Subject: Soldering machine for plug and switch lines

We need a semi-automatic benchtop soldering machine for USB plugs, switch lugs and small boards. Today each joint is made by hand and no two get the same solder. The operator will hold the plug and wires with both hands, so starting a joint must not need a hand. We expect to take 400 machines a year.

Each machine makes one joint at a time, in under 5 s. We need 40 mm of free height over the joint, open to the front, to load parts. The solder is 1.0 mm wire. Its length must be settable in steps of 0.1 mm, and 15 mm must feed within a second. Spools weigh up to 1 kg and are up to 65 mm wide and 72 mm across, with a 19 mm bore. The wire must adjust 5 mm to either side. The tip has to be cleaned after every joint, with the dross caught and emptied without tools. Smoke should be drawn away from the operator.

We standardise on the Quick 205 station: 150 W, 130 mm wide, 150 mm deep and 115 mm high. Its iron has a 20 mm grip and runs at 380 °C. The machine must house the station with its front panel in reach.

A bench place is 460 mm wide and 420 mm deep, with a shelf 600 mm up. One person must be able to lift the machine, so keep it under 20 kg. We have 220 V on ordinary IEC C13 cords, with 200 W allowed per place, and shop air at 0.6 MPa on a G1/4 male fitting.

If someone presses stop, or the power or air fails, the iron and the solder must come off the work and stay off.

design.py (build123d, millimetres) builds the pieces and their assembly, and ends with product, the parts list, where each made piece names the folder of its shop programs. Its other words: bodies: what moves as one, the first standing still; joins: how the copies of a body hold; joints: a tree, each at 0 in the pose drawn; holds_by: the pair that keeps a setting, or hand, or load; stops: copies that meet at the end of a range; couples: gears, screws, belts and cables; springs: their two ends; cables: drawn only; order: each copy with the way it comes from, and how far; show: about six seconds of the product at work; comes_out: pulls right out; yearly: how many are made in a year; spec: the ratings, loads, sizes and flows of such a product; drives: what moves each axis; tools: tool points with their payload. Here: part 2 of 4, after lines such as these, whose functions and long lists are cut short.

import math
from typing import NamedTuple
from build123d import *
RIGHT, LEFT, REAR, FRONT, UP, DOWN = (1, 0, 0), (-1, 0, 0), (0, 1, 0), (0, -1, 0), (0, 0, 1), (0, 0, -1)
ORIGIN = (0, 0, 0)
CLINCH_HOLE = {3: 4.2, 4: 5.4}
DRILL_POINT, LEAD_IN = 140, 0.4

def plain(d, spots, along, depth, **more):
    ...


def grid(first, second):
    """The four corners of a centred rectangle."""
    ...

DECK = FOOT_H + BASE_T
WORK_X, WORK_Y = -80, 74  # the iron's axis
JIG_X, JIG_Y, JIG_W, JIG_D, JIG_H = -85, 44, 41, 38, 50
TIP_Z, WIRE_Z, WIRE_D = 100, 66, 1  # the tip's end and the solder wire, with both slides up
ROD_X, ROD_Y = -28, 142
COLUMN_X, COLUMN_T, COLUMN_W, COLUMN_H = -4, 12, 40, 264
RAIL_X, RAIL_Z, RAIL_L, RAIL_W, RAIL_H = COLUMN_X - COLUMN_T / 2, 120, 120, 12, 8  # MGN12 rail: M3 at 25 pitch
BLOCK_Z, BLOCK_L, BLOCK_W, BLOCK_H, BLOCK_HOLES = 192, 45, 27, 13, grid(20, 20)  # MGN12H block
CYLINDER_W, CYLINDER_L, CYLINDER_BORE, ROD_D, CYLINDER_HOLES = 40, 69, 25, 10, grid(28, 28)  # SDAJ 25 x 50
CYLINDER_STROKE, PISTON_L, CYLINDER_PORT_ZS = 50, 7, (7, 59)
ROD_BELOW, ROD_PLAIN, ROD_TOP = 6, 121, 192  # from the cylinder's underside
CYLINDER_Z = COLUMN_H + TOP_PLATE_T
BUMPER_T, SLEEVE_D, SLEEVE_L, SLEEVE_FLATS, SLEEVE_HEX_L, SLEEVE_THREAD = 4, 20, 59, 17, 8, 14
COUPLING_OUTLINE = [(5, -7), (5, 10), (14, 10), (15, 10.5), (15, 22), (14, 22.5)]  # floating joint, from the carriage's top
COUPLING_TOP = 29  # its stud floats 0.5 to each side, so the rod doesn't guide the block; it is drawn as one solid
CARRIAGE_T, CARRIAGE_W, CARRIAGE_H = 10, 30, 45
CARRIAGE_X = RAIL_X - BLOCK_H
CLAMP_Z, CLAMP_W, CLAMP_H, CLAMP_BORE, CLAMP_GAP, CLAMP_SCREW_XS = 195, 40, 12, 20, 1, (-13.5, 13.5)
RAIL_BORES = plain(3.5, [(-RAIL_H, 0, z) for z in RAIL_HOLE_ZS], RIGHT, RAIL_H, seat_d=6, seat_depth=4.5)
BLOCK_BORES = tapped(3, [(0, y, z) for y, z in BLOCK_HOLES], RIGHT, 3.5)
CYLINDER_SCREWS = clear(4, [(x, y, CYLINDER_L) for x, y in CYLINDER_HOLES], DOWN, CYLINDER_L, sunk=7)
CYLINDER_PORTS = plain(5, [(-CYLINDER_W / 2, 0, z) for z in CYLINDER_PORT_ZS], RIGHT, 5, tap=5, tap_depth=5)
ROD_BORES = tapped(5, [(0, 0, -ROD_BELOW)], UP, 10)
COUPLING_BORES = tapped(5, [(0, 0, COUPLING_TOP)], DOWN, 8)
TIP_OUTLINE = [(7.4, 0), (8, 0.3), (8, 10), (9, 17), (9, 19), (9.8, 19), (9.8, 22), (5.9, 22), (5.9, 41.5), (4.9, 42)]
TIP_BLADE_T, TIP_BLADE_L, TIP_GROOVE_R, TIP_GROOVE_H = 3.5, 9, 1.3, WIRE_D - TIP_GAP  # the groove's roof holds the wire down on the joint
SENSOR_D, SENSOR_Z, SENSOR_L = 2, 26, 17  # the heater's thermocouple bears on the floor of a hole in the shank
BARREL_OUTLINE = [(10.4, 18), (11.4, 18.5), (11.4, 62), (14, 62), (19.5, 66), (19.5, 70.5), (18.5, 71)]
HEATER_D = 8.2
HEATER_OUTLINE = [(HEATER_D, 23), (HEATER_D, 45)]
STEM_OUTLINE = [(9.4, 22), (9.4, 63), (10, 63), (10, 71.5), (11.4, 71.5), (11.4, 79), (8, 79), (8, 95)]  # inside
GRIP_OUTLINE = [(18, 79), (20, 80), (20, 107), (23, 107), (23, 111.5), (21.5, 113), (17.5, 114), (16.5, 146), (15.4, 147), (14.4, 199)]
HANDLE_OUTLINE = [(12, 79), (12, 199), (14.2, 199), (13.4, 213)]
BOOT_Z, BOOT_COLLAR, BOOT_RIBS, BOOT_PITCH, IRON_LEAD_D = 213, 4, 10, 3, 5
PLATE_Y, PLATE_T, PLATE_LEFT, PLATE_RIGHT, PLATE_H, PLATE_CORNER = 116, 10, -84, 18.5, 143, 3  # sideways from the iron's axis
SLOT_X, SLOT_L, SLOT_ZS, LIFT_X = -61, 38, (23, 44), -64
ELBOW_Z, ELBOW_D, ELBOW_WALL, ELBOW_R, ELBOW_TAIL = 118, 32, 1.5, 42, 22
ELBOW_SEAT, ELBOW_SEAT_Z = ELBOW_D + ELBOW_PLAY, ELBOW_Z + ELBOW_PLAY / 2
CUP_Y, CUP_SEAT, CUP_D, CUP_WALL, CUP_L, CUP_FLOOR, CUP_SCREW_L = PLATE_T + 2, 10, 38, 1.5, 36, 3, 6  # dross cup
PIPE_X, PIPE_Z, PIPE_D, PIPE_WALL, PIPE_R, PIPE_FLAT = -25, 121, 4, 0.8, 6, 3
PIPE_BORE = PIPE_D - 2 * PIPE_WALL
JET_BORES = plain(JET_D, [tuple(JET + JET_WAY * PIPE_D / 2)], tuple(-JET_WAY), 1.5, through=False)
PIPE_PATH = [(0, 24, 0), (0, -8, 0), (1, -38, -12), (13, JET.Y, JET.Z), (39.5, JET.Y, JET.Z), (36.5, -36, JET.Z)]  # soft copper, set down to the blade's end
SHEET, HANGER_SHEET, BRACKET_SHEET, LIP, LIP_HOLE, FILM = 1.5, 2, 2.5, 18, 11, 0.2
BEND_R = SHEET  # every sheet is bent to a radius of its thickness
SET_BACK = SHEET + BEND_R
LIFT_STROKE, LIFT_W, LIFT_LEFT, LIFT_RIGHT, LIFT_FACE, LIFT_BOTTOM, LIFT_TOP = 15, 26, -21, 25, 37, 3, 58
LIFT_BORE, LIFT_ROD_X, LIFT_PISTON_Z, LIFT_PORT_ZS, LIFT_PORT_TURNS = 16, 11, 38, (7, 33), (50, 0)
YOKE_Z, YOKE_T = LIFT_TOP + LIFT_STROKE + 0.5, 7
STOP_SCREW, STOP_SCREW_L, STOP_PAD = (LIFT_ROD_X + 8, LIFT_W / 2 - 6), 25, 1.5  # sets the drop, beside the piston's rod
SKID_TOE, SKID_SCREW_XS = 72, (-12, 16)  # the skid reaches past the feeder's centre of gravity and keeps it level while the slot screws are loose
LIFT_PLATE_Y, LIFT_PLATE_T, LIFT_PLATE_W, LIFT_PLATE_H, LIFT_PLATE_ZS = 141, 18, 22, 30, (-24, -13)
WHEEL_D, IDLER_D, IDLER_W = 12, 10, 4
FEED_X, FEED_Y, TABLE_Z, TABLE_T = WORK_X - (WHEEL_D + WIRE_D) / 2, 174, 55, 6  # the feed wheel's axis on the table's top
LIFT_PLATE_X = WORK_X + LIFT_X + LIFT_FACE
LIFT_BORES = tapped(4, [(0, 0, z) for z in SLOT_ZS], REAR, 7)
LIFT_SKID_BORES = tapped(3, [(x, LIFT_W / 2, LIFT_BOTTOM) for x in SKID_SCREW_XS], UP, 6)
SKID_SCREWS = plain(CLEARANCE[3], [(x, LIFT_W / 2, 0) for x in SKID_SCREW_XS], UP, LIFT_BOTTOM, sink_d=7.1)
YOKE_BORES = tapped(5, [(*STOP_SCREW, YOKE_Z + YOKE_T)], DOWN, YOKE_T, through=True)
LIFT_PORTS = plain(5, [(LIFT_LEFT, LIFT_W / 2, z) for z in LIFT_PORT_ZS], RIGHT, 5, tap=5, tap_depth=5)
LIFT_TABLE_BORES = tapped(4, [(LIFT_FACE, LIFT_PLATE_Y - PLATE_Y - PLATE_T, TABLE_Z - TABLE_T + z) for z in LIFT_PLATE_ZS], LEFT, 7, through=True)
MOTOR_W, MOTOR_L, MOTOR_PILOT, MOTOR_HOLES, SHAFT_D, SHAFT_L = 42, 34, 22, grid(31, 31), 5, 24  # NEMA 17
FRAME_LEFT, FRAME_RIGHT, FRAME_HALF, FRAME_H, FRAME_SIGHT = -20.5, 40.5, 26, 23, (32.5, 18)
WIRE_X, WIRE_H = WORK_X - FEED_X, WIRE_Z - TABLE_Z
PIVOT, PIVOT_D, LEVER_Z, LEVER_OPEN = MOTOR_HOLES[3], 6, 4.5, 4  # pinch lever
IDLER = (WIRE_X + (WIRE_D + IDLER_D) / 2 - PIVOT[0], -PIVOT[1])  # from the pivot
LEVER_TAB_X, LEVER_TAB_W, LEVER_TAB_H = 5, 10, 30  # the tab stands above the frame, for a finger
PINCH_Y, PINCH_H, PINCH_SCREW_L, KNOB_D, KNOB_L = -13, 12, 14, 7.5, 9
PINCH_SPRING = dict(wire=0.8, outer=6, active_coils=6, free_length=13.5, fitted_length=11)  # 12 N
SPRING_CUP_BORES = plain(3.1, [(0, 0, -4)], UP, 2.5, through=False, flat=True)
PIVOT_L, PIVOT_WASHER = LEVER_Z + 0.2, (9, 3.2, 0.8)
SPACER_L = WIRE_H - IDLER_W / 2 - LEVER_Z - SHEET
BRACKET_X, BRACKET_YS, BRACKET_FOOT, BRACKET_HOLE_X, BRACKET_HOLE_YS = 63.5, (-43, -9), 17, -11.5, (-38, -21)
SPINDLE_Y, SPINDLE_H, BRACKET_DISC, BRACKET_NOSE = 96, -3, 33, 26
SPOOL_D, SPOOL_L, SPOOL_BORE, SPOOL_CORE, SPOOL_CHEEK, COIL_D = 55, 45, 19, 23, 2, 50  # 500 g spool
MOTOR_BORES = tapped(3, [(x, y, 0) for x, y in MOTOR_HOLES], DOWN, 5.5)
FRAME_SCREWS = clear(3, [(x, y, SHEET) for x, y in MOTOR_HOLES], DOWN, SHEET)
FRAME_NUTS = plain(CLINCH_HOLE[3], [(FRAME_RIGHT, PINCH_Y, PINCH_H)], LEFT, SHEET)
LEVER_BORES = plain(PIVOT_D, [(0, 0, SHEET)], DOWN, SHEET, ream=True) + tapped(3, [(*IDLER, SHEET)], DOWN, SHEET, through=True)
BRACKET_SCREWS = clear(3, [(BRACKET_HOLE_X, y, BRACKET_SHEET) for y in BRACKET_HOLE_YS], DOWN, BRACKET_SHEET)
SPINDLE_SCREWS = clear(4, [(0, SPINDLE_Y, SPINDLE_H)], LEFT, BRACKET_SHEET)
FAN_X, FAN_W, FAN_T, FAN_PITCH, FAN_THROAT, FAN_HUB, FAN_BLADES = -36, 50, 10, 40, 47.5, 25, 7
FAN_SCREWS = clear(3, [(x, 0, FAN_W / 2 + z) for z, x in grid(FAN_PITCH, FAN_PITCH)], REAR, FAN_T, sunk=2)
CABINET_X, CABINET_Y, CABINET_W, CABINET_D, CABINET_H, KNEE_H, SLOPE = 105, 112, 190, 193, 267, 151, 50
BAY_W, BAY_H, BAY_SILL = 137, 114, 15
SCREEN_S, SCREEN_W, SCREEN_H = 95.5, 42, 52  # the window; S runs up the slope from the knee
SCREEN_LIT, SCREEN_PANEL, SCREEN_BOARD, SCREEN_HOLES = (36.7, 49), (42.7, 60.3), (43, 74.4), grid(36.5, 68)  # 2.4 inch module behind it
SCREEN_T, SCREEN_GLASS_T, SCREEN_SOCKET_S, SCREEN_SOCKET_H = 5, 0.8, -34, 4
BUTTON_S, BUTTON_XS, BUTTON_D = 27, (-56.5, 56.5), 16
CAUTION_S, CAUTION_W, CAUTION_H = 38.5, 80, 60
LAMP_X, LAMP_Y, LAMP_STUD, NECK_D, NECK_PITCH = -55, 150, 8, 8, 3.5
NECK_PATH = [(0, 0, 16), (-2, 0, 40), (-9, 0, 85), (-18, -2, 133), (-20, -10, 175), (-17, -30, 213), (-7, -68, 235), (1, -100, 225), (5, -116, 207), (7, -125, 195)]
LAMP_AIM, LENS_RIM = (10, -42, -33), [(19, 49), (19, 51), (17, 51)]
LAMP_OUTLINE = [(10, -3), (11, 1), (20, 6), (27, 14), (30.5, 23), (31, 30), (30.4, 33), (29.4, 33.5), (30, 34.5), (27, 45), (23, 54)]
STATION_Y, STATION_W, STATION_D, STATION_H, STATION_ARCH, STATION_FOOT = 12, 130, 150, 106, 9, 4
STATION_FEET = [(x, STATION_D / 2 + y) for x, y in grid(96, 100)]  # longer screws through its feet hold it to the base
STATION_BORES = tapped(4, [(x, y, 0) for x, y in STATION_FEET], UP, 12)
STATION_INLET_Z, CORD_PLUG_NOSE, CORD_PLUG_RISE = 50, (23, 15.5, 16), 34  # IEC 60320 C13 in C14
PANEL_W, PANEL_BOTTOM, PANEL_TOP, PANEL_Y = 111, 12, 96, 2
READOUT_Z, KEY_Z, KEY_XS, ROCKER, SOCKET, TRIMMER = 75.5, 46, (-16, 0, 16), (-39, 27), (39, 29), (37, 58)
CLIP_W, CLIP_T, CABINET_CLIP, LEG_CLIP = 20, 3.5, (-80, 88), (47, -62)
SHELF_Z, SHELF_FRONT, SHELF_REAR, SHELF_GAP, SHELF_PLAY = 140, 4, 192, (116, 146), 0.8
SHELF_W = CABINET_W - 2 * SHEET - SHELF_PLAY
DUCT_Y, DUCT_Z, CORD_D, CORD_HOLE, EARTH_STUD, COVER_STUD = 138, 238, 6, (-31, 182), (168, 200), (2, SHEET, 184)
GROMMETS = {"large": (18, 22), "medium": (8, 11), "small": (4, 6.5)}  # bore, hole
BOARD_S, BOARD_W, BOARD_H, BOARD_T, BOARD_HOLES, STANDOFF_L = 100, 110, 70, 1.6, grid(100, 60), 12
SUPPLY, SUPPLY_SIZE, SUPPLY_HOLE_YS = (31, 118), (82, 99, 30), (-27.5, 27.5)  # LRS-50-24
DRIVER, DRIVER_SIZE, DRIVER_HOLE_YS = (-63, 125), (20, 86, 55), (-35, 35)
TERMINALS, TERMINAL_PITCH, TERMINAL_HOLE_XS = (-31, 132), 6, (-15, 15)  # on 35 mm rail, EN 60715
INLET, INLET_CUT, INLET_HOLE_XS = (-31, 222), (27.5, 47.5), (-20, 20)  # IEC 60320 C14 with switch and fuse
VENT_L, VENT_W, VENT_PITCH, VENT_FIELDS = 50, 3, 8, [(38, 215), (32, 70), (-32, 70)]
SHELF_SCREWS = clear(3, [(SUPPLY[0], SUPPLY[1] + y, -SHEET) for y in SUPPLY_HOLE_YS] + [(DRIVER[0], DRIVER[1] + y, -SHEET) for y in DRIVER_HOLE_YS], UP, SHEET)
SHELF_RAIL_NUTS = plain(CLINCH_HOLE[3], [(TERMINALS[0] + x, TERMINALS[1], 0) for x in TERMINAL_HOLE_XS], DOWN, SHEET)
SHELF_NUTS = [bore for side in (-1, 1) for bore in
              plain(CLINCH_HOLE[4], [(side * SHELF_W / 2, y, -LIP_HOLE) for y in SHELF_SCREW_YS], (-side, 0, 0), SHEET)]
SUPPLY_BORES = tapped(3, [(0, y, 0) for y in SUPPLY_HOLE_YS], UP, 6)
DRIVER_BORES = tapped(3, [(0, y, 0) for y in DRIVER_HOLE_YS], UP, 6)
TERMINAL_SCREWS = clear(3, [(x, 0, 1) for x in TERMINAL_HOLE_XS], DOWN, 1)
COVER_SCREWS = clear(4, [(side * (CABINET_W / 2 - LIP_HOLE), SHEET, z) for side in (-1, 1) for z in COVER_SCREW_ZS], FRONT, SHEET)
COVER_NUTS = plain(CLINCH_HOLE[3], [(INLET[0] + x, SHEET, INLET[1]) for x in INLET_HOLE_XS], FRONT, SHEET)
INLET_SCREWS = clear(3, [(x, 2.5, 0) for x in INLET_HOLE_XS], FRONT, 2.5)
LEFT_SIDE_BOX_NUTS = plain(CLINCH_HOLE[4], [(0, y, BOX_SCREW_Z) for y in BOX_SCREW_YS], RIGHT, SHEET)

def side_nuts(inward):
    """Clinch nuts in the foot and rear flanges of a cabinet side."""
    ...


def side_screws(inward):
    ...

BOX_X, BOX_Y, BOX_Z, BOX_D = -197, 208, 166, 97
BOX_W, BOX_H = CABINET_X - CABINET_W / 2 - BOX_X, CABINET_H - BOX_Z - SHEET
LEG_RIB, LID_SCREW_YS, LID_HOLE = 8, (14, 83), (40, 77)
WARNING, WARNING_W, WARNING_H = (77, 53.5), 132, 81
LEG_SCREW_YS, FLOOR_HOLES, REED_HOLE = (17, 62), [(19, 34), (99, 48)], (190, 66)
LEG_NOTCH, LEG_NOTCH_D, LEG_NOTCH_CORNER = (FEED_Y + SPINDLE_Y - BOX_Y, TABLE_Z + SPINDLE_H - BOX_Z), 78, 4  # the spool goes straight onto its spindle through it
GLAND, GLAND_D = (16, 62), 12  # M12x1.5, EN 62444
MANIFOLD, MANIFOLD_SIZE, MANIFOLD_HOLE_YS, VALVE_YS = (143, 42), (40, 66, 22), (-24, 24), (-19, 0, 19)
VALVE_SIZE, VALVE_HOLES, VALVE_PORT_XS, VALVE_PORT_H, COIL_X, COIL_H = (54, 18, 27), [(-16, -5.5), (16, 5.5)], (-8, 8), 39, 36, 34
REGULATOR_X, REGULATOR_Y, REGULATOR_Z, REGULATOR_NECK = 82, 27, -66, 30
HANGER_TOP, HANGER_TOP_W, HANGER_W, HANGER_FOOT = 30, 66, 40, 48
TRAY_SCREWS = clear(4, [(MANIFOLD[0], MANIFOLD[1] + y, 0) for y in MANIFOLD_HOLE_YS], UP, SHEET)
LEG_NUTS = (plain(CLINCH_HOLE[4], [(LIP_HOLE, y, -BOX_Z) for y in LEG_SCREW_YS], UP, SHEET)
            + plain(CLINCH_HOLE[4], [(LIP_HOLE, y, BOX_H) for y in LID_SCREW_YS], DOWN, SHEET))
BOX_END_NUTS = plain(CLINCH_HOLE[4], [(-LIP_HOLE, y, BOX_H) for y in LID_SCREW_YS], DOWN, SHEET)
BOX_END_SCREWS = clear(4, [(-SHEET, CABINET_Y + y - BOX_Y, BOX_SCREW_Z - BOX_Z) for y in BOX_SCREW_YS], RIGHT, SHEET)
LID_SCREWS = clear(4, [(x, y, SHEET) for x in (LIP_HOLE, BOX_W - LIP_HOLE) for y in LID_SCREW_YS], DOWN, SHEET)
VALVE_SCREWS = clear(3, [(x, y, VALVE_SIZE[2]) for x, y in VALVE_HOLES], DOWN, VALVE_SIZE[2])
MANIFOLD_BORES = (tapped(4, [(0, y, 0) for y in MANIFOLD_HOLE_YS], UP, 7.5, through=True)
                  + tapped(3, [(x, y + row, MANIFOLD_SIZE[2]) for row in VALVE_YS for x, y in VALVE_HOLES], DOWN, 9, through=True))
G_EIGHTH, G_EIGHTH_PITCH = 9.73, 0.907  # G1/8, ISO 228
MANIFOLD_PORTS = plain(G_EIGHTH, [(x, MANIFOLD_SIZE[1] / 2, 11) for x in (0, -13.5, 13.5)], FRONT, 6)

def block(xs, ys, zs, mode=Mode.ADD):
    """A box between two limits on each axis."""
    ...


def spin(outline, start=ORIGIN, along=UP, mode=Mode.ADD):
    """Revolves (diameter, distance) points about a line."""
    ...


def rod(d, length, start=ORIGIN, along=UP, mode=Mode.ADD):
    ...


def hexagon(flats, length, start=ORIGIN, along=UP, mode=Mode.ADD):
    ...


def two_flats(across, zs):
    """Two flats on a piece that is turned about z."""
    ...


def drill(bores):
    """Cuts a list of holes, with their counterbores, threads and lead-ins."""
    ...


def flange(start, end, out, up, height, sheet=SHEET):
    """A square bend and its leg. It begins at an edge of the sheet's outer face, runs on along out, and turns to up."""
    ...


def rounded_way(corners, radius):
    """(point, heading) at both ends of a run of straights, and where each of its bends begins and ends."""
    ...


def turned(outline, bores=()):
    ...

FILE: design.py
def make_blow_pipe():
    """It passes in front of the tip, and its end is pressed shut."""
    *stops, (tail, onward) = rounded_way(PIPE_PATH, PIPE_R)
    shut = Plane(origin=tail - onward * PIPE_FLAT, x_dir=UP, z_dir=onward)
    still_round = shut.offset(-1.2 * PIPE_D)
    stops.append((still_round.origin, onward))
    flat_w = math.pi * (PIPE_D - PIPE_WALL) / 2 + PIPE_WALL
    with BuildPart() as pipe:
        with BuildLine() as path:
            for index, ((start, heading), (end, _)) in enumerate(zip(stops, stops[1:])):
                if index % 2:
                    TangentArc(start, end, tangent=heading)
                else:
                    Line(start, end)
        with BuildSketch(Plane(origin=PIPE_PATH[0], z_dir=FRONT)):
            Circle(PIPE_D / 2)
            Circle(PIPE_D / 2 - PIPE_WALL, mode=Mode.SUBTRACT)
        sweep(path=path.wire())
        with BuildSketch(still_round):
            Circle(PIPE_D / 2)
        with BuildSketch(shut) as pressed:
            SlotOverall(flat_w, 2 * PIPE_WALL)
        loft()
        extrude(pressed.sketch, PIPE_FLAT)
        drill(JET_BORES)
    return pipe.part


# ================================================================ sheet-metal pieces
def make_lift_skid():
    with BuildPart() as skid:
        with BuildSketch():
            with Locations(((LIFT_LEFT + SKID_TOE) / 2, LIFT_W / 2)):
                RectangleRounded(SKID_TOE - LIFT_LEFT, LIFT_W - 2, 3)
        extrude(amount=LIFT_BOTTOM)
        drill(SKID_SCREWS)
    return skid.part


def make_feeder_frame():
    web_right, web_half = FRAME_RIGHT - SET_BACK, FRAME_HALF - SET_BACK
    with BuildPart() as frame:
        block((FRAME_LEFT, web_right), (-web_half, web_half), (0, SHEET))
        flange((web_right, SHEET - web_half, 0), (web_right, web_half - SHEET, 0), RIGHT, UP, FRAME_H)
        for side in (-1, 1):
            flange((FRAME_LEFT, side * web_half, 0), (web_right - SHEET, side * web_half, 0), (0, side, 0), UP, FRAME_H)
            drill(plain(6.2, [(WIRE_X, side * FRAME_HALF, WIRE_H)], (0, -side, 0), SHEET))
            drill(plain(3, [(FRAME_SIGHT[0], side * FRAME_HALF, FRAME_SIGHT[1])], (0, -side, 0), SHEET))
        drill(FRAME_SCREWS + FRAME_NUTS + plain(WHEEL_D + 3, [ORIGIN], UP, SHEET))
    return frame.part


def make_pinch_lever():
    tab_y, root = PINCH_Y - PIVOT[1], LEVER_TAB_X - SET_BACK
    end = tab_y - LEVER_TAB_W / 2
    with BuildPart() as lever:
        with BuildSketch():
            Polygon((-5, 0), (-5, end), (root, end), (root, 0), align=None)
            Circle(5.8)
            with Locations(IDLER):
                Circle(4.5)
        extrude(amount=SHEET)
        flange((root, end, 0), (root, end + LEVER_TAB_W, 0), RIGHT, UP, LEVER_TAB_H)
        drill(LEVER_BORES + plain(3.2, [(LEVER_TAB_X, tab_y, PINCH_H - LEVER_Z)], LEFT, SHEET))
    return lever.part


def make_spool_bracket():
    (front, rear), root = BRACKET_YS, 2 * BRACKET_SHEET
    with BuildPart() as bracket:
        with BuildSketch(Plane.YZ):
            Polygon((front, root), (SPINDLE_Y, root), (SPINDLE_Y, SPINDLE_H + BRACKET_DISC - 3), (front, BRACKET_NOSE), align=None)
            with Locations((SPINDLE_Y, SPINDLE_H)):
                Circle(BRACKET_DISC)
        extrude(amount=-BRACKET_SHEET)
        flange((0, front, root), (0, rear, root), DOWN, LEFT, BRACKET_FOOT, BRACKET_SHEET)
        drill(BRACKET_SCREWS + SPINDLE_SCREWS)
    return bracket.part


SLOPE_PLANE = Plane(origin=(0, 0, KNEE_H), x_dir=RIGHT, z_dir=(0, -math.sin(math.radians(SLOPE)), math.cos(math.radians(SLOPE))))


def cabinet_profile(inset, bottom, rear):
    """The cabinet seen from the side, so far inside its skin."""
    knee = (inset, KNEE_H - inset * math.tan(math.radians(90 - SLOPE) / 2))
    brow = ((CABINET_H - KNEE_H) / math.tan(math.radians(SLOPE)) + inset * math.tan(math.radians(SLOPE) / 2), CABINET_H - inset)
    with BuildSketch() as profile:
        Polygon((inset, bottom), (rear, bottom), (rear, brow[1]), brow, knee, align=None)
        fillet([profile.vertices().sort_by_distance((*corner, 0))[0] for corner in (knee, brow)], SET_BACK - inset)
    return profile.sketch


def make_cabinet_shell():
    outside, inside = cabinet_profile(0, 0, CABINET_D), cabinet_profile(SHEET, 0, CABINET_D)
    with BuildPart() as shell:
        with BuildSketch(Plane.YZ):
            add(outside)
            add(inside, mode=Mode.SUBTRACT)
        extrude(amount=CABINET_W / 2, both=True)
        with BuildSketch(Plane.XZ):
            with Locations((0, BAY_SILL + BAY_H / 2)):
                RectangleRounded(BAY_W, BAY_H, 1)
        extrude(amount=-SHEET, mode=Mode.SUBTRACT)
        with BuildSketch(SLOPE_PLANE):
            with Locations((0, SCREEN_S)):
                Rectangle(SCREEN_W, SCREEN_H)
            with Locations(*[(x, BUTTON_S) for x in BUTTON_XS]):
                Circle(BUTTON_D / 2 + 0.15)
        extrude(amount=-SHEET, mode=Mode.SUBTRACT)
        drill(plain(LAMP_STUD + 0.4, [(LAMP_X, LAMP_Y, CABINET_H)], DOWN, SHEET))
    return shell.part


def cabinet_side(inward, bores=()):
    rear = CABINET_D - SET_BACK
    profile = cabinet_profile(SHEET, SET_BACK, rear)
    with BuildPart() as side:
        with BuildSketch(Plane.YZ):
            add(profile)
        extrude(amount=inward * SHEET)
        flange((0, SHEET, SET_BACK), (0, rear - SHEET, SET_BACK), DOWN, (inward, 0, 0), LIP)
        for low, high in ((SET_BACK + SHEET, SHELF_GAP[0]), (SHELF_GAP[1], CABINET_H - SHEET)):  # the shelf slides in between the two
            flange((0, rear, low), (0, rear, high), REAR, (inward, 0, 0), LIP)
        drill([*side_nuts(inward), *side_screws(inward), *bores])
    return side.part


def make_left_side():
    return cabinet_side(1, LEFT_SIDE_BOX_NUTS + plain(GROMMETS["large"][1], [(0, DUCT_Y, DUCT_Z)], RIGHT, SHEET) + plain(4, [(0, *EARTH_STUD)], RIGHT, SHEET))


def make_right_side():
    return cabinet_side(-1)


def make_shelf():
    half = SHELF_W / 2 - SET_BACK
    with BuildPart() as shelf:
        block((-half, half), (SHELF_FRONT, SHELF_REAR), (-SHEET, 0))
        for side in (-1, 1):
            flange((side * half, SHELF_FRONT, 0), (side * half, SHELF_REAR, 0), (side, 0, 0), DOWN, LIP)
        drill(SHELF_NUTS + SHELF_SCREWS + SHELF_RAIL_NUTS + plain(GLAND_D + 0.3, [(*CORD_HOLE, 0)], DOWN, SHEET))
    return shelf.part


def make_rear_cover():
    with BuildPart() as cover:
        with BuildSketch(Plane.XZ):
            with Locations((0, CABINET_H / 2)):
                RectangleRounded(CABINET_W, CABINET_H - 1, 2)
            with Locations(INLET):
                Rectangle(*INLET_CUT, mode=Mode.SUBTRACT)
            with Locations(*VENT_FIELDS):
                with GridLocations(0, VENT_PITCH, 1, 6):
                    SlotOverall(VENT_L, VENT_W, mode=Mode.SUBTRACT)
        extrude(amount=-SHEET)
        drill(COVER_SCREWS + COVER_NUTS + plain(4, [COVER_STUD], FRONT, SHEET))
    return cover.part


def make_valve_box():
    with BuildPart() as tray:
        block((SHEET, BOX_W), (SET_BACK, BOX_D - SET_BACK), (0, SHEET))
        for y, out in ((SET_BACK, FRONT), (BOX_D - SET_BACK, REAR)):
            flange((SHEET, y, 0), (BOX_W, y, 0), out, UP, BOX_H)
        drill(TRAY_SCREWS + plain(GROMMETS["large"][1], [(x, y, 0) for x, y in FLOOR_HOLES], UP, SHEET))
        drill(plain(GROMMETS["small"][1], [(REED_HOLE[0], 0, REED_HOLE[1])], REAR, SHEET) + plain(GLAND_D + 0.3, [(*GLAND, 0)], UP, SHEET))
    return tray.part


def make_box_leg():
    bottom, top = SET_BACK - BOX_Z, BOX_H - SET_BACK
    with BuildPart() as leg:
        with BuildSketch(Plane.YZ) as wall:
            Polygon((SET_BACK, bottom), (BOX_D, bottom), (BOX_D, top), (0, top), (0, 0), (SET_BACK, 0), align=None)
            with Locations(LEG_NOTCH):
                Circle(LEG_NOTCH_D / 2, mode=Mode.SUBTRACT)
                Rectangle(BOX_D, LEG_NOTCH_D, align=(Align.MIN, Align.CENTER), mode=Mode.SUBTRACT)
            fillet(wall.vertices().group_by(Axis.X)[-1].sort_by(Axis.Y)[1:-1], LEG_NOTCH_CORNER)
        extrude(amount=SHEET)
        flange((0, SET_BACK + SHEET, bottom), (0, BOX_D, bottom), DOWN, RIGHT, LIP)
        flange((0, SET_BACK, bottom + SHEET), (0, SET_BACK, -SET_BACK), FRONT, RIGHT, LEG_RIB)
        flange((0, 2, top), (0, BOX_D - 2, top), UP, RIGHT, LIP)
        drill(LEG_NUTS)
    return leg.part


def make_box_end():
    top = BOX_H - SET_BACK
    with BuildPart() as end:
        with BuildSketch(Plane.YZ) as wall:
            with Locations((SHEET, SHEET)):
                Rectangle(BOX_D - 2 * SHEET, top - SHEET, align=Align.MIN)
            fillet(wall.vertices().group_by(Axis.Y)[0], BEND_R)
            with Locations((CABINET_Y + DUCT_Y - BOX_Y, DUCT_Z - BOX_Z)):
                Circle(GROMMETS["large"][1] / 2 + 4, mode=Mode.SUBTRACT)
        extrude(amount=-SHEET)
        flange((0, SHEET, top), (0, BOX_D - SHEET, top), UP, LEFT, LIP)
        drill(BOX_END_NUTS + BOX_END_SCREWS)
    return end.part


def make_regulator_hanger():
    with BuildPart() as hanger:
        with BuildSketch(Plane.XZ):
            root, top = 2 * HANGER_SHEET, HANGER_TOP - REGULATOR_Z
            Polygon((-HANGER_W / 2, root), (HANGER_W / 2, root), (HANGER_TOP_W / 2, top), (-HANGER_TOP_W / 2, top), align=None)
        extrude(amount=-HANGER_SHEET)
        flange((-HANGER_W / 2, 0, root), (HANGER_W / 2, 0, root), DOWN, REAR, HANGER_FOOT, HANGER_SHEET)
        drill(plain(REGULATOR_NECK + 0.5, [(0, REGULATOR_Y, 0)], UP, HANGER_SHEET))
    return hanger.part


def make_box_lid():
    with BuildPart() as lid:
        with BuildSketch():
            RectangleRounded(BOX_W - 0.5, BOX_D, 1.5, align=Align.MIN)
            with Locations(LID_HOLE):
                Circle(GROMMETS["medium"][1] / 2, mode=Mode.SUBTRACT)
        extrude(amount=SHEET)
        drill(LID_SCREWS)
    return lid.part


def pad(width, height, corner, thickness):
    with BuildPart() as piece:
        with BuildSketch():
            RectangleRounded(width, height, corner)
        extrude(amount=thickness)
    return piece.part


def make_warning_label():
    return pad(WARNING_W, WARNING_H, 4, FILM)


def make_caution_label():
    return pad(CAUTION_W, CAUTION_H, 1, FILM)


def make_controller_board():
    with BuildPart() as board:
        with BuildSketch():
            Rectangle(BOARD_W, BOARD_H)
            with Locations(*BOARD_HOLES):
                Circle(1.6, mode=Mode.SUBTRACT)
        extrude(amount=BOARD_T)
    return board.part


# ================================================================ standard parts
CAP_HEAD = {3: (5.5, 2.5), 4: (7, 3), 5: (8.5, 4), 6: (10, 5)}  # ISO 4762: head, key
BUTTON_HEAD = {3: (5.7, 1.65, 2), 4: (7.6, 2.2, 2.5), 5: (9.5, 2.75, 3)}  # ISO 7380: head, height, key
SUNK_HEAD = 6.72  # ISO 10642, M3
CLINCH_BODY = {3: (6.3, 1.5), 4: (7.9, 2)}
WASHER, TOOTH_WASHER, LUG_T, EARTH_NUT_H = (9, 4.3, 0.8), (8, 4.3, 0.5), 0.8, 3.2  # M4: ISO 7089, DIN 6798, ISO 4032
SMALL_TOOTH_WASHER = (6, 3.2, 0.4)  # M3: DIN 6798; screws that clamp only a sheet have a serrated washer


def shank(m, length):
    return [(0.76 * m, -length), (m, 0.12 * m - length), (m, 0)]


def make_cap_screw(m, length):
    head, key = CAP_HEAD[m]
    with BuildPart() as screw:
        spin(shank(m, length) + [(head, 0), (head, 0.9 * m), (0.9 * head, m)])
        hexagon(key, 0.55 * m, (0, 0, m), DOWN, Mode.SUBTRACT)
    return screw.part


def make_button_screw(m, length):
    head, height, key = BUTTON_HEAD[m]
    with BuildPart() as screw:
        spin(shank(m, length) + [(head, 0), (head, 0.15 * height), (0.9 * head, 0.4 * height), (0.45 * head, height)])
        hexagon(key, 0.6 * height, (0, 0, height), DOWN, Mode.SUBTRACT)
    return screw.part


def make_sunk_screw(m, length):
    with BuildPart() as screw:
        spin(shank(m, length)[:-1] + [(m, (m - SUNK_HEAD) / 2), (SUNK_HEAD, 0)])
        hexagon(2, 1.3, ORIGIN, DOWN, Mode.SUBTRACT)
    return screw.part

def make_set_screw(m, length):
    with BuildPart() as screw:
        spin(shank(m, length))
        hexagon(m / 2, m / 2, ORIGIN, DOWN, Mode.SUBTRACT)
    return screw.part


def make_nut(m, flats, height):
    with BuildPart() as nut:
        hexagon(flats, height)
        spin([(flats - 0.1, 0), (1.2 * flats, 0.07 * flats), (1.2 * flats, height - 0.07 * flats), (flats - 0.1, height)], mode=Mode.INTERSECT)
        rod(m, height, mode=Mode.SUBTRACT)
    return nut.part


def make_stop_screw():
    with BuildPart() as screw:
        add(make_set_screw(5, STOP_SCREW_L))
        rod(3.8, STOP_PAD, (0, 0, -STOP_SCREW_L), DOWN)
    return screw.part


def make_clinch_nut(m):
    body, height = CLINCH_BODY[m]
    return turned([(CLINCH_HOLE[m], -0.9), (CLINCH_HOLE[m], 0), (body, 0), (body, height)], plain(m, [(0, 0, height)], DOWN, height + 0.9))


def make_grommet(size):
    bore, hole = GROMMETS[size]
    rim = hole + 4
    return turned([(rim - 1, -1.5), (rim, -1), (rim, 0), (hole, 0), (hole, SHEET), (rim, SHEET), (rim, SHEET + 1), (rim - 1, SHEET + 1.5)],
                  plain(bore, [(0, 0, -1.5)], UP, SHEET + 3))


def make_gland(lead_d):
    with BuildPart() as gland:
        spin([(GLAND_D, -8), (GLAND_D, 5.5), (16.8, 5.5), (16.7, 16), (GLAND_D, 22)])
        hexagon(15, 3.5)
        rod(lead_d, 30, (0, 0, -8), mode=Mode.SUBTRACT)
    return gland.part


def make_thumb_screw():
    return turned(shank(3, PINCH_SCREW_L) + [(KNOB_D - 1, 0), (KNOB_D, 0.5), (KNOB_D, KNOB_L - 0.5), (KNOB_D - 1, KNOB_L)])


def make_cable_clip():
    """A self-adhesive mount with the loop of its tie."""
    loop = (0, -1.5, CLIP_T + 3)
    with BuildPart() as clip:
        with BuildSketch():
            RectangleRounded(CLIP_W, CLIP_W, 1.5)
        extrude(amount=1.5)
        block((-5, 5), (-5, 5), (0, CLIP_T))
        rod(8, 3, loop, REAR)
        rod(5.6, 3, loop, REAR, Mode.SUBTRACT)
    return clip.part


def make_earth_lug():
    with BuildPart() as lug:
        rod(8, LUG_T)
        block((-2, 2), (-9, 0), (0, LUG_T))
        block((-3.2, 3.2), (-16, -8), (0, 4))
        block((-2.6, 2.6), (-16, -8), (LUG_T, 3.4), Mode.SUBTRACT)  # crimp barrel
        rod(4.3, LUG_T, mode=Mode.SUBTRACT)
    return lug.part


# ================================================================ bought units: guide and pneumatics
def rail_section(play):
    with BuildSketch() as section:
        Rectangle(RAIL_H + play, RAIL_W + 2 * play, align=(Align.MAX, Align.CENTER))
        with Locations(*[(-5.5, side * RAIL_W / 2) for side in (-1, 1)]):
            Circle(1.2 - play, mode=Mode.SUBTRACT)
    return section.sketch


def make_rail():
    section = rail_section(0)
    with BuildPart() as rail:
        extrude(section, RAIL_L)
        drill(RAIL_BORES)
    return rail.part


def make_guide_block():
    section = rail_section(0.03)
    with BuildPart() as runner:
        block((0, 10), (-BLOCK_W / 2, BLOCK_W / 2), (-16, 16))
        block((0.4, 10), (0.4 - BLOCK_W / 2, BLOCK_W / 2 - 0.4), (-BLOCK_L / 2, BLOCK_L / 2))  # end caps with wipers
        for y, z in grid(18, BLOCK_L):
            spin([(3.6, 0), (3.6, 0.8), (2, 1.5)], (4, y, z), (0, 0, z))
        extrude(section.moved(Pos(BLOCK_H, 0, 0)), BLOCK_L, both=True, mode=Mode.SUBTRACT)
        drill(BLOCK_BORES)
    return runner.part


CYLINDER_END = (CYLINDER_L - CYLINDER_STROKE - PISTON_L) / 2
REED_L, REED_Z = 22, 44  # head-up switch in the rear groove
GROOVE = [(1.7, 0), (1.7, -1), (2.4, -1), (2.4, -4), (-2.4, -4), (-2.4, -1), (-1.7, -1), (-1.7, 0)]
REED_BORES = plain(2.5, [(0, 0, REED_L - 4)], FRONT, 4)


def make_cylinder_body():
    with BuildPart() as body:
        with BuildSketch():
            RectangleRounded(CYLINDER_W, CYLINDER_W, 3)
            with PolarLocations(CYLINDER_W / 2, 3, start_angle=-90, angular_range=270):
                Polygon(*GROOVE[::-1], rotation=-90, align=None, mode=Mode.SUBTRACT)
                with Locations((0, -8.5), (0, 8.5)):
                    Rectangle(1.6, 1.2, mode=Mode.SUBTRACT)
        extrude(amount=CYLINDER_L)
        rod(CYLINDER_BORE, CYLINDER_STROKE + PISTON_L, (0, 0, CYLINDER_END), mode=Mode.SUBTRACT)
        rod(ROD_D + 0.1, CYLINDER_L, mode=Mode.SUBTRACT)
        with BuildSketch(Plane.XY.offset(CYLINDER_L)):  # the rod cover lies sunk round its boss
            Circle(CYLINDER_BORE / 2 + 1)
            Circle(SLEEVE_D / 2, mode=Mode.SUBTRACT)
        extrude(amount=-1.5, mode=Mode.SUBTRACT)
        drill(CYLINDER_SCREWS + CYLINDER_PORTS)
    return body.part


def make_cylinder_rod():
    with BuildPart() as piston:
        spin([(ROD_D, -ROD_BELOW), (ROD_D, ROD_PLAIN), (8, ROD_PLAIN), (8, ROD_TOP - 0.7), (6.6, ROD_TOP)])
        rod(CYLINDER_BORE - 0.1, PISTON_L, (0, 0, CYLINDER_END + CYLINDER_STROKE))
        drill(ROD_BORES)
    return piston.part


def make_reed_switch():
    with BuildPart() as switch:
        with BuildSketch():
            Polygon(*GROOVE[::-1], align=None)
        extrude(amount=REED_L)
        drill(REED_BORES)
    return switch.part


def make_floating_joint():
    with BuildPart() as joint:
        spin(COUPLING_OUTLINE)
        hexagon(9, 7, (0, 0, COUPLING_TOP), DOWN)
        drill(COUPLING_BORES)
    return joint.part


BANJO_Z, BANJO_REACH = 8, 20


def make_flow_needle():
    """The metal stem of a meter-out elbow: M5 nipple, lock nut and knob."""
    with BuildPart() as stem:
        spin([(5, -3.5), (5, 0), (7, 0), (7, 3), (6, 3), (6, 13), (3, 13), (3, 23), (6, 23), (6, 26.5), (5, 27)])
        hexagon(8, 3.5, (0, 0, 13))
        hexagon(6, 2, (0, 0, 18))
    return stem.part


def make_flow_elbow():
    """The banjo of a meter-out elbow, with a push-in socket for 4 mm tube."""
    with BuildPart() as banjo:
        rod(10, 10, (0, 0, BANJO_Z - 5))
        spin([(7, 0), (7, 6.5), (9.6, 8.5), (9.6, 16), (7, 17), (7, 18), (9, 18), (9, BANJO_REACH)], (0, 0, BANJO_Z), RIGHT)
        rod(6, 10, (0, 0, BANJO_Z - 5), mode=Mode.SUBTRACT)
        rod(4.1, 10, (BANJO_REACH, 0, BANJO_Z), LEFT, Mode.SUBTRACT)
    return banjo.part


THROTTLE_Y, THROTTLE_RISE, THROTTLE_REACH, THROTTLE_SPARE = 28, 24, 29, 9  # on the rear end of the blow pipe


def make_blow_throttle():
    with BuildPart() as body:
        rod(9, 19, (0, -14, 0), REAR)
        rod(8, THROTTLE_RISE)
        spin([(13, -6), (15, -5), (15, 7), (11, 10)], (0, 0, THROTTLE_RISE))
        spin([(9, 0), (9, 12), (10.5, 14), (10.5, THROTTLE_REACH)], (0, 0, THROTTLE_RISE), LEFT)
        rod(10, THROTTLE_SPARE, (0, 0, THROTTLE_RISE + 1), FRONT)  # spare port, blanked
        spin([(PIPE_D - 0.08, -14), (PIPE_D - 0.08, -4), (PIPE_BORE, -4), (PIPE_BORE, 2)], ORIGIN, REAR, Mode.SUBTRACT)  # its collet bites the pipe
        rod(2.2, THROTTLE_RISE, mode=Mode.SUBTRACT)
        rod(PIPE_BORE, THROTTLE_REACH + 2, (2, 0, THROTTLE_RISE), LEFT, Mode.SUBTRACT)
    return body.part


def make_throttle_needle():
    with BuildPart() as needle:
        spin([(3, 0), (3, 9), (7, 9), (7, 14), (6, 15)])
        hexagon(8, 4)
    return needle.part


def make_lift_body():
    with BuildPart() as body:
        block((LIFT_LEFT, LIFT_RIGHT), (0, LIFT_W), (LIFT_BOTTOM, LIFT_TOP))
        with BuildSketch(Plane.XY.offset(LIFT_BOTTOM)):
            with Locations((LIFT_RIGHT + 2, LIFT_W / 2)):
                Trapezoid(12, 4, 70, rotation=90)
        extrude(amount=LIFT_TOP - LIFT_BOTTOM)
        rod(LIFT_BORE, LIFT_STROKE + PISTON_L, (LIFT_ROD_X, LIFT_W / 2, LIFT_PISTON_Z - LIFT_STROKE), mode=Mode.SUBTRACT)
        rod(6.1, LIFT_TOP, (LIFT_ROD_X, LIFT_W / 2, LIFT_PISTON_Z), mode=Mode.SUBTRACT)
        drill(LIFT_BORES + LIFT_SKID_BORES + LIFT_PORTS)
    return body.part


def make_lift_slide():
    low = LIFT_BOTTOM + LIFT_STROKE + 1
    with BuildPart() as slide:
        block((LIFT_RIGHT + 0.5, LIFT_FACE), (0.5, LIFT_W - 0.5), (low, YOKE_Z))
        with BuildSketch(Plane.XY.offset(low)):
            with Locations((LIFT_RIGHT + 2, LIFT_W / 2)):
                Trapezoid(12.1, 4.06, 70, rotation=90)
        extrude(amount=YOKE_Z - low, mode=Mode.SUBTRACT)
        block((0, LIFT_FACE), (0.5, LIFT_W - 0.5), (YOKE_Z, YOKE_Z + YOKE_T))
        spin([(LIFT_BORE - 0.1, LIFT_PISTON_Z), (LIFT_BORE - 0.1, LIFT_PISTON_Z + PISTON_L), (6, LIFT_PISTON_Z + PISTON_L), (6, YOKE_Z)], (LIFT_ROD_X, LIFT_W / 2, 0))
        drill(LIFT_TABLE_BORES + YOKE_BORES)
    return slide.part


def make_manifold():
    with BuildPart() as manifold:
        Box(*MANIFOLD_SIZE, align=(Align.CENTER, Align.CENTER, Align.MIN))
        drill(MANIFOLD_BORES + MANIFOLD_PORTS)
    return manifold.part


def make_valve(port_xs):
    """A solenoid valve with its coil, plug and push-in outlets."""
    with BuildPart() as valve:
        Box(*VALVE_SIZE, align=(Align.CENTER, Align.CENTER, Align.MIN))
        block((VALVE_SIZE[0] / 2, 52), (-8.5, 8.5), (2, 25))
        block((COIL_X - 6, COIL_X + 6), (-7, 7), (25, COIL_H))
        for x in port_xs:
            spin([(9.5, VALVE_SIZE[2]), (9.5, VALVE_PORT_H - 2), (8, VALVE_PORT_H - 2), (8, VALVE_PORT_H)], (x, 0, 0))
            rod(4.1, 10, (x, 0, VALVE_PORT_H), DOWN, Mode.SUBTRACT)
        drill(VALVE_SCREWS)
    return valve.part


def make_silencer():
    with BuildPart() as silencer:
        spin([(G_EIGHTH, -5), (G_EIGHTH, 3), (9, 3), (7, 12)])
        hexagon(11, 3)
    return silencer.part


SUPPLY_ELBOW_Z, SUPPLY_ELBOW_REACH = 10, 20


def make_supply_elbow():
    with BuildPart() as elbow:
        spin([(G_EIGHTH, -5), (G_EIGHTH, 0), (12, 0), (12, SUPPLY_ELBOW_Z + 6)])
        rod(11, SUPPLY_ELBOW_REACH, (0, 0, SUPPLY_ELBOW_Z), RIGHT)
        rod(6.1, 12, (SUPPLY_ELBOW_REACH, 0, SUPPLY_ELBOW_Z), LEFT, Mode.SUBTRACT)
    return elbow.part


REGULATOR_OUTLET = (27, 0, 4)
G_QUARTER, G_QUARTER_PITCH, CHECK_L = 13.16, 1.337, 30  # G1/4, ISO 228
REGULATOR_INLET, CHECK_INLET = plain(G_QUARTER, [(-20, 0, -17)], RIGHT, 12), plain(G_QUARTER, [(0, 0, CHECK_L)], DOWN, 12)


def make_check_valve():
    with BuildPart() as valve:
        hexagon(17, CHECK_L)
        rod(G_QUARTER, 9, ORIGIN, DOWN)
        drill(CHECK_INLET)
    return valve.part


def make_regulator():
    """AFR2000: knob and M30 neck above the body, bowl below, gauge to the rear, inlet on the left, push-in elbow on the right."""
    with BuildPart() as regulator:
        with BuildSketch():
            RectangleRounded(40, 40, 5)
        extrude(amount=-34)
        spin([(REGULATOR_NECK, 0), (REGULATOR_NECK, 11), (24, 11), (24, 14), (28, 14), (26, 38)])
        spin([(6, -92), (6, -84), (22, -82), (33, -72), (35, -34)])
        spin([(12, 20), (12, 26), (40, 26), (40, 42)], (0, 0, -17), REAR)
        drill(REGULATOR_INLET)
        rod(14, 14, (20, 0, -17), RIGHT)
        rod(11, 21, REGULATOR_OUTLET, DOWN)
        rod(6.1, 12, REGULATOR_OUTLET, DOWN, Mode.SUBTRACT)
    return regulator.part


# ================================================================ bought units: iron and station
def make_tip():
    """A blade with a groove that centres the solder wire."""
    with BuildPart() as tip:
        spin(TIP_OUTLINE)
        two_flats(TIP_BLADE_T, (0, TIP_BLADE_L))
        rod(2 * TIP_GROOVE_R, 10, (0, -5, TIP_GROOVE_H - TIP_GROOVE_R), REAR, Mode.SUBTRACT)
        rod(SENSOR_D + 0.2, SENSOR_L, (0, 0, SENSOR_Z), mode=Mode.SUBTRACT)
    return tip.part


def make_iron_barrel():
    return turned(BARREL_OUTLINE, plain(9.1, [(0, 0, 71)], DOWN, 53, seat_d=10, seat_depth=52))


def make_iron_heater():
    with BuildPart() as heater:
        spin(HEATER_OUTLINE)
        drill(plain(6, [(0, 0, 23)], UP, 20))
        rod(SENSOR_D, SENSOR_L, (0, 0, SENSOR_Z))
    return heater.part


def make_iron_stem():
    return turned(STEM_OUTLINE, plain(7, [(0, 0, 22)], UP, 73, seat_d=HEATER_D, seat_depth=53))


def make_iron_grip():
    return turned(GRIP_OUTLINE, plain(12, [(0, 0, 79)], UP, 120))


def make_iron_handle():
    return turned(HANDLE_OUTLINE, plain(8, [(0, 0, 79)], UP, 134))


def make_iron_boot():
    outline = [(8, -6), (8, 0), (12.4, 0), (12, BOOT_COLLAR)]
    for rib in range(BOOT_RIBS):
        z, d = BOOT_COLLAR + rib * BOOT_PITCH, 11.4 - 0.3 * rib
        outline += [(d - 2, z), (d - 2, z + 1.2), (d, z + 1.2), (d, z + BOOT_PITCH)]
    return turned(outline, plain(IRON_LEAD_D + 0.1, [(0, 0, outline[-1][1])], DOWN, 10))


def arched(width, bottom, top, corner):
    """The station's face: a rounded rectangle with a low arch on top."""
    with BuildSketch() as face:
        with Locations((0, (bottom + top) / 2)):
            RectangleRounded(width, top - bottom, corner)
        with BuildLine():
            arch = ThreePointArc((0.36 * width, top), (0, top + STATION_ARCH), (-0.36 * width, top))
            Line(arch @ 1, arch @ 0)
        make_face()
    return face.sketch


def make_station_case():
    bezel, recess = arched(STATION_W, STATION_FOOT, STATION_H, 8), arched(PANEL_W, PANEL_BOTTOM, PANEL_TOP, 4)
    with BuildPart() as case:
        for y in (0, STATION_D - 14):
            with BuildSketch(Plane.XZ.offset(-y)):
                add(bezel)
            extrude(amount=-14)
        with BuildSketch(Plane.XZ.offset(-14)):
            with Locations((0, (STATION_FOOT + STATION_H) / 2)):
                RectangleRounded(STATION_W - 4, STATION_H - STATION_FOOT - 4, 6)
        extrude(amount=28 - STATION_D)
        with BuildSketch(Plane.XZ):
            add(recess)
        extrude(amount=-2 * PANEL_Y, mode=Mode.SUBTRACT)
        for x, z in grid(STATION_W - 11, STATION_H - STATION_FOOT - 11):  # the bezel's screws lie in wells
            rod(4.5, 3, (x, 0, (STATION_FOOT + STATION_H) / 2 + z), REAR, Mode.SUBTRACT)
        for x, y in grid(STATION_W - 24, STATION_D - 44):  # the hood's screw heads
            spin([(5.6, 0), (5.6, 1), (3, 2)], (x, STATION_D / 2 + y, STATION_H - 2))
        for x, y in STATION_FEET:
            rod(14, STATION_FOOT + 3, (x, y, 0))
        drill(STATION_BORES)
        with Locations(Plane(origin=(CORD_HOLE[0], STATION_D, STATION_INLET_Z), x_dir=RIGHT, z_dir=FRONT)):
            Box(*CORD_PLUG_NOSE, align=(Align.CENTER, Align.CENTER, Align.MIN), mode=Mode.SUBTRACT)
    return case.part


def make_cord_plug():
    """The angled connector of the station's cord: its nose points along z, and the cord leaves along y."""
    reach = CORD_HOLE[1] - STATION_Y - STATION_D
    with BuildPart() as plug:
        Box(*CORD_PLUG_NOSE, align=(Align.CENTER, Align.CENTER, Align.MIN))
        with BuildSketch():
            RectangleRounded(28, 22, 3)
        extrude(amount=-reach - 6)
        spin([(11, 0), (11, 12), (8, CORD_PLUG_RISE)], (0, 0, -reach), REAR)
    return plug.part


def make_station_panel():
    face = arched(PANEL_W, PANEL_BOTTOM, PANEL_TOP, 4)
    with BuildPart() as panel:
        extrude(face, PANEL_Y, dir=DOWN)
        drill(plain(4, [(*TRIMMER, 0)], DOWN, PANEL_Y))
    return panel.part


def make_rocker_frame():
    with BuildPart() as frame:
        with BuildSketch():
            RectangleRounded(22, 18, 1)
            RectangleRounded(15, 11, 0.5, mode=Mode.SUBTRACT)
        extrude(amount=2)
    return frame.part


PLUG_L = 24


def make_iron_plug():
    return turned([(18, 2), (18, 9), (15, 10), (15, 16), (11, 20), (9, PLUG_L)], plain(16, [(0, 0, 2)], UP, 6))


# ================================================================ bought units: feeder and fan
def make_stepper():
    with BuildPart() as motor:
        with BuildSketch() as section:
            Rectangle(MOTOR_W, MOTOR_W)
            chamfer(section.vertices(), 3.5)
        extrude(amount=-MOTOR_L)
        rod(MOTOR_PILOT, 2)
        block((-MOTOR_W / 2 - 6, -MOTOR_W / 2), (-8, 8), (1 - MOTOR_L, 9 - MOTOR_L))  # keyed socket
        rod(SHAFT_D + 0.05, MOTOR_L, (0, 0, 2), DOWN, Mode.SUBTRACT)
        drill(MOTOR_BORES)
    return motor.part


SHAFT_FLAT = 2


def make_stepper_shaft():
    with BuildPart() as shaft:
        spin([(SHAFT_D - 0.01, 2 - MOTOR_L), (SHAFT_D - 0.01, SHAFT_L - LEAD_IN), (SHAFT_D - 2 * LEAD_IN, SHAFT_L)])
        block((-SHAFT_D, -SHAFT_FLAT), (-SHAFT_D, SHAFT_D), (6, SHAFT_L), Mode.SUBTRACT)
    return shaft.part


def make_spool():
    return turned([(SPOOL_D, 0), (SPOOL_D, SPOOL_CHEEK), (SPOOL_CORE, SPOOL_CHEEK), (SPOOL_CORE, SPOOL_L - SPOOL_CHEEK), (SPOOL_D, SPOOL_L - SPOOL_CHEEK), (SPOOL_D, SPOOL_L)],
                  plain(SPOOL_BORE, [ORIGIN], UP, SPOOL_L))


def make_fan_frame():
    middle = FAN_W / 2
    with BuildPart() as frame:
        with BuildSketch(Plane.XZ):
            with Locations((0, middle)):
                RectangleRounded(FAN_W, FAN_W, 4)
                Circle(FAN_THROAT / 2, mode=Mode.SUBTRACT)
        extrude(amount=-FAN_T)
        with BuildSketch(Plane.XZ.offset(-FAN_T)):
            with Locations((0, middle)):
                Circle(FAN_HUB / 2)
                Rectangle(FAN_W, 2.5, rotation=45)
                Rectangle(FAN_W, 2.5, rotation=-45)
        extrude(amount=1.5)
        spin([(FAN_THROAT + 1.4, 0), (FAN_THROAT - 1.4, 2.8)], (0, 0, middle), REAR, Mode.SUBTRACT)  # flared mouth
        rod(8, 6, (0, FAN_T, middle), FRONT)
        rod(3.06, 5, (0, FAN_T - 6, middle), REAR, Mode.SUBTRACT)
        drill(FAN_SCREWS)
    return frame.part


def make_fan_rotor():
    with BuildPart() as rotor:
        with BuildSketch(Plane.YZ.offset(FAN_HUB / 2 - 2)):
            with Locations((0, 4.2)):
                Rectangle(8.5, 0.9, rotation=42)
        with BuildSketch(Plane.YZ.offset(FAN_THROAT / 2 - 0.8)):
            with Locations((2.5, 4.2)):
                Rectangle(14, 0.9, rotation=24)
        blade = loft(mode=Mode.PRIVATE)
        spin([(FAN_HUB - 2, 0.5), (FAN_HUB, 1.2), (FAN_HUB, 8)])
        with PolarLocations(0, FAN_BLADES):
            add(blade)
        rod(FAN_THROAT - 2, FAN_T, mode=Mode.INTERSECT)
        rod(FAN_HUB - 5, 6, (0, 0, 2.5), mode=Mode.SUBTRACT)
        rod(3, 7, (0, 0, 2))
    return rotor.part


# ================================================================ bought units: electrics
def make_screen_frame():
    """The panel on its board, with a keyed socket."""
    with BuildPart() as frame:
        with BuildSketch():
            Rectangle(*SCREEN_PANEL)
        extrude(amount=-SCREEN_T)
        with BuildSketch():
            RectangleRounded(*SCREEN_LIT, 0.3)
        extrude(amount=-SCREEN_GLASS_T, mode=Mode.SUBTRACT)
        with BuildSketch(Plane.XY.offset(-SCREEN_T)):
            RectangleRounded(*SCREEN_BOARD, 2)
            with Locations(*SCREEN_HOLES):
                Circle(1.6, mode=Mode.SUBTRACT)
        extrude(amount=-BOARD_T)
        with Locations((0, SCREEN_SOCKET_S, -SCREEN_T - BOARD_T)):
            Box(12.5, 5, SCREEN_SOCKET_H, align=(Align.CENTER, Align.CENTER, Align.MAX))
    return frame.part


BUTTON_L = 26


def make_button():
    return turned([(11, -BUTTON_L), (11, -20), (14, -20), (14, -13), (BUTTON_D, -13), (BUTTON_D, 0), (18, 0), (18, 0.8), (15, 2), (12.6, 2), (12.6, 1), (12, 1), (12, 2.2), (11, 2.6)])


def make_lamp_foot():
    """The gooseneck's socket, with a hollow stud for its lead."""
    return turned([(LAMP_STUD, -9), (LAMP_STUD, 0), (15, 0), (15, 3), (10.5, 4), (10.5, 18.5)], plain(4, [(0, 0, 18.5)], DOWN, 27.5, seat_d=NECK_D, seat_depth=2.5))


def make_lamp():
    """Ribbed gooseneck and egg-shaped head."""
    path = Edge.make_spline([Vector(point) for point in NECK_PATH], tangents=[Vector(UP), Vector(LAMP_AIM).normalized()])
    count = 2 * round(path.length / NECK_PITCH)
    rings = []
    for index in range(count + 1):
        heading = path % (index / count)
        across = Vector(RIGHT) - heading * heading.X
        rings.append(Wire.make_circle(NECK_D / 2 - 0.4 * (index % 2), Plane(path @ (index / count), across, heading)))
    with BuildPart() as lamp:
        add(Solid.make_loft(rings, ruled=True))
        spin(LAMP_OUTLINE, NECK_PATH[-1], LAMP_AIM)
        spin([*LENS_RIM, (17, 52), (21, 54)], NECK_PATH[-1], LAMP_AIM, Mode.SUBTRACT)
    return lamp.part


SUPPLY_TERMINAL_XS, SUPPLY_TERMINAL_H = (-28, -18.5, -9, 0.5, 10), 16  # L, N, earth, 0 V, 24 V


def make_power_supply():
    width, length, height = SUPPLY_SIZE
    with BuildPart() as supply:
        block((-width / 2, width / 2), (-length / 2, length / 2), (0, 5))
        block((-width / 2, width / 2), (-length / 2, length / 2 - 14), (0, height))
        for x in SUPPLY_TERMINAL_XS:
            block((x - 4, x + 4), (length / 2 - 12, length / 2), (5, SUPPLY_TERMINAL_H))
        with BuildSketch(Plane.XY.offset(height)):
            with Locations((0, -7)):
                with GridLocations(8, 38, 9, 2):
                    Rectangle(3, 30)
        extrude(amount=-1, mode=Mode.SUBTRACT)
        drill(SUPPLY_BORES)
    return supply.part


def make_stepper_driver():
    width, length, height = DRIVER_SIZE
    with BuildPart() as driver:
        block((-width / 2, width / 2), (-length / 2, length / 2), (0, height - 9))
        for y in (-18, 18):  # plug-in terminals: supply and signals, motor
            block((-4, 4), (y - 13, y + 13), (height - 9, height))
        drill(DRIVER_BORES)
    return driver.part


TERMINAL_L, TERMINAL_H = 42, 36


def make_terminals():
    with BuildPart() as strip:
        block((-20, 20), (-13.5, 13.5), (0, 7.5))
        block((-20, 20), (-17.5, 17.5), (6.5, 7.5))
        block((-20, 20), (-12.5, 12.5), (1, 7.5), Mode.SUBTRACT)
        for x in (-TERMINAL_PITCH, 0, TERMINAL_PITCH):
            block((x - 2.8, x + 2.8), (-TERMINAL_L / 2, TERMINAL_L / 2), (7, TERMINAL_H))
        drill(TERMINAL_SCREWS)
    return strip.part


INLET_DEPTH = 22


def make_mains_inlet():
    with BuildPart() as inlet:
        with BuildSketch(Plane.XZ):
            RectangleRounded(49, 58, 6)
        extrude(amount=-2.5)
        with BuildSketch(Plane.XZ):
            Rectangle(INLET_CUT[0] - 0.5, INLET_CUT[1] - 0.5)
        extrude(amount=INLET_DEPTH)
        block((-12, 12), (-14, 2.5), (-21, -4.5), Mode.SUBTRACT)
        for x, z in ((-7, -14), (0, -10), (7, -14)):
            block((x - 1, x + 1), (-14, -2), (z - 2, z + 2))
        block((-11, 11), (2.5, 3.5), (-2, 6))  # fuse drawer
        block((-10, 10), (2.5, 6), (9, 22))  # rocker
        drill(INLET_SCREWS)
    return inlet.part


PEDAL, PEDAL_SIZE = (105, 345), (66, 100, 30)


def make_pedal():
    width, length, height = PEDAL_SIZE
    with BuildPart() as pedal:
        block((2 - width / 2, width / 2 - 2), (0, length - 2), (0, 8))
        with BuildSketch(Plane.YZ) as treadle:
            Polygon((2, 6), (length, 6), (length, height), (2, 16), align=None)
            fillet(treadle.vertices(), 3)
        extrude(amount=width / 2, both=True)
    return pedal.part


# ================================================================ places
def facing(point, way, across=None):
    """A place at a point, with its z axis along a way."""
    return Location(Plane(origin=point, x_dir=across, z_dir=way))


def heads(place, bores, raised=0):
    """Where the screws of these holes bear."""
    return [place * facing(Vector(b.at) + Vector(b.along) * (b.seat_depth - raised), -Vector(b.along)) for b in bores]


def behind(place, bores):
    """The far ends of these holes, where their nuts sit."""
    return [place * facing(Vector(b.at) + Vector(b.along) * b.depth, b.along) for b in bores]


def spot(place, x=0, y=0, z=0):
    """A point of a placed piece, in the product's frame."""
    return tuple(round(v, 3) for v in (place * Pos(x, y, z)).position)


ON_DECK = Pos(0, 0, DECK)
AT_JIG = ON_DECK * Pos(JIG_X, JIG_Y, 0)
AT_RAIL = ON_DECK * Pos(RAIL_X, ROD_Y, RAIL_Z)
AT_CARRIAGE = ON_DECK * Pos(CARRIAGE_X, ROD_Y, BLOCK_Z)
AT_COUPLING = ON_DECK * Pos(ROD_X, ROD_Y, BLOCK_Z + CARRIAGE_H / 2)
AT_ARM = ON_DECK * Pos(CARRIAGE_X - CARRIAGE_T, ROD_Y, CLAMP_Z)
AT_CLAMP = ON_DECK * Pos(WORK_X, WORK_Y, CLAMP_Z)
AT_TIP = ON_DECK * Pos(WORK_X, WORK_Y, TIP_Z)
AT_TOP_PLATE = ON_DECK * Pos(ROD_X, ROD_Y, COLUMN_H)
AT_CYLINDER = ON_DECK * Pos(ROD_X, ROD_Y, CYLINDER_Z)
AT_REED = AT_CYLINDER * Pos(0, CYLINDER_W / 2, REED_Z)
AT_PLATE = ON_DECK * Pos(WORK_X, PLATE_Y, 0)
AT_ELBOW = AT_PLATE * Pos(0, 0, ELBOW_Z)
AT_CUP = AT_PLATE * facing((0, CUP_Y, ELBOW_SEAT_Z), REAR, RIGHT)
AT_PIPE = AT_PLATE * Pos(PIPE_X, 0, PIPE_Z)
AT_THROTTLE = AT_PIPE * Pos(0, THROTTLE_Y, 0)
AT_COLLAR = AT_THROTTLE * facing((-THROTTLE_REACH, 0, THROTTLE_RISE), LEFT)
AT_LIFT = AT_PLATE * Pos(LIFT_X, PLATE_T, 0)
AT_LIFT_PLATE = ON_DECK * Pos(LIFT_PLATE_X, LIFT_PLATE_Y, TABLE_Z - TABLE_T)
AT_FLOW = ([AT_CYLINDER * facing(port.at, LEFT, DOWN) for port in CYLINDER_PORTS]
           + [AT_LIFT * facing(port.at, LEFT, UP) * Rot(0, 0, turn) for port, turn in zip(LIFT_PORTS, LIFT_PORT_TURNS)])
AT_FEEDER = ON_DECK * Pos(FEED_X, FEED_Y, TABLE_Z)
AT_MOTOR = AT_FEEDER * Pos(0, 0, -TABLE_T)
AT_LEVER = AT_FEEDER * Pos(*PIVOT, LEVER_Z)
AT_PIVOT_WASHER = AT_FEEDER * Pos(*PIVOT, SHEET + PIVOT_L)
AT_IDLER = AT_LEVER * Pos(*IDLER, SHEET + SPACER_L)
AT_SPRING_CUP = AT_FEEDER * facing((PIVOT[0] + LEVER_TAB_X + PINCH_SPRING["fitted_length"], PINCH_Y, PINCH_H), LEFT)
AT_THUMB_SCREW = AT_SPRING_CUP * facing((0, 0, SPRING_CUP_BORES[0].at[2] + SPRING_CUP_BORES[0].depth - PINCH_SCREW_L), DOWN)
AT_NOZZLE = AT_FEEDER * facing((WIRE_X, -FRAME_HALF, WIRE_H), FRONT, RIGHT)
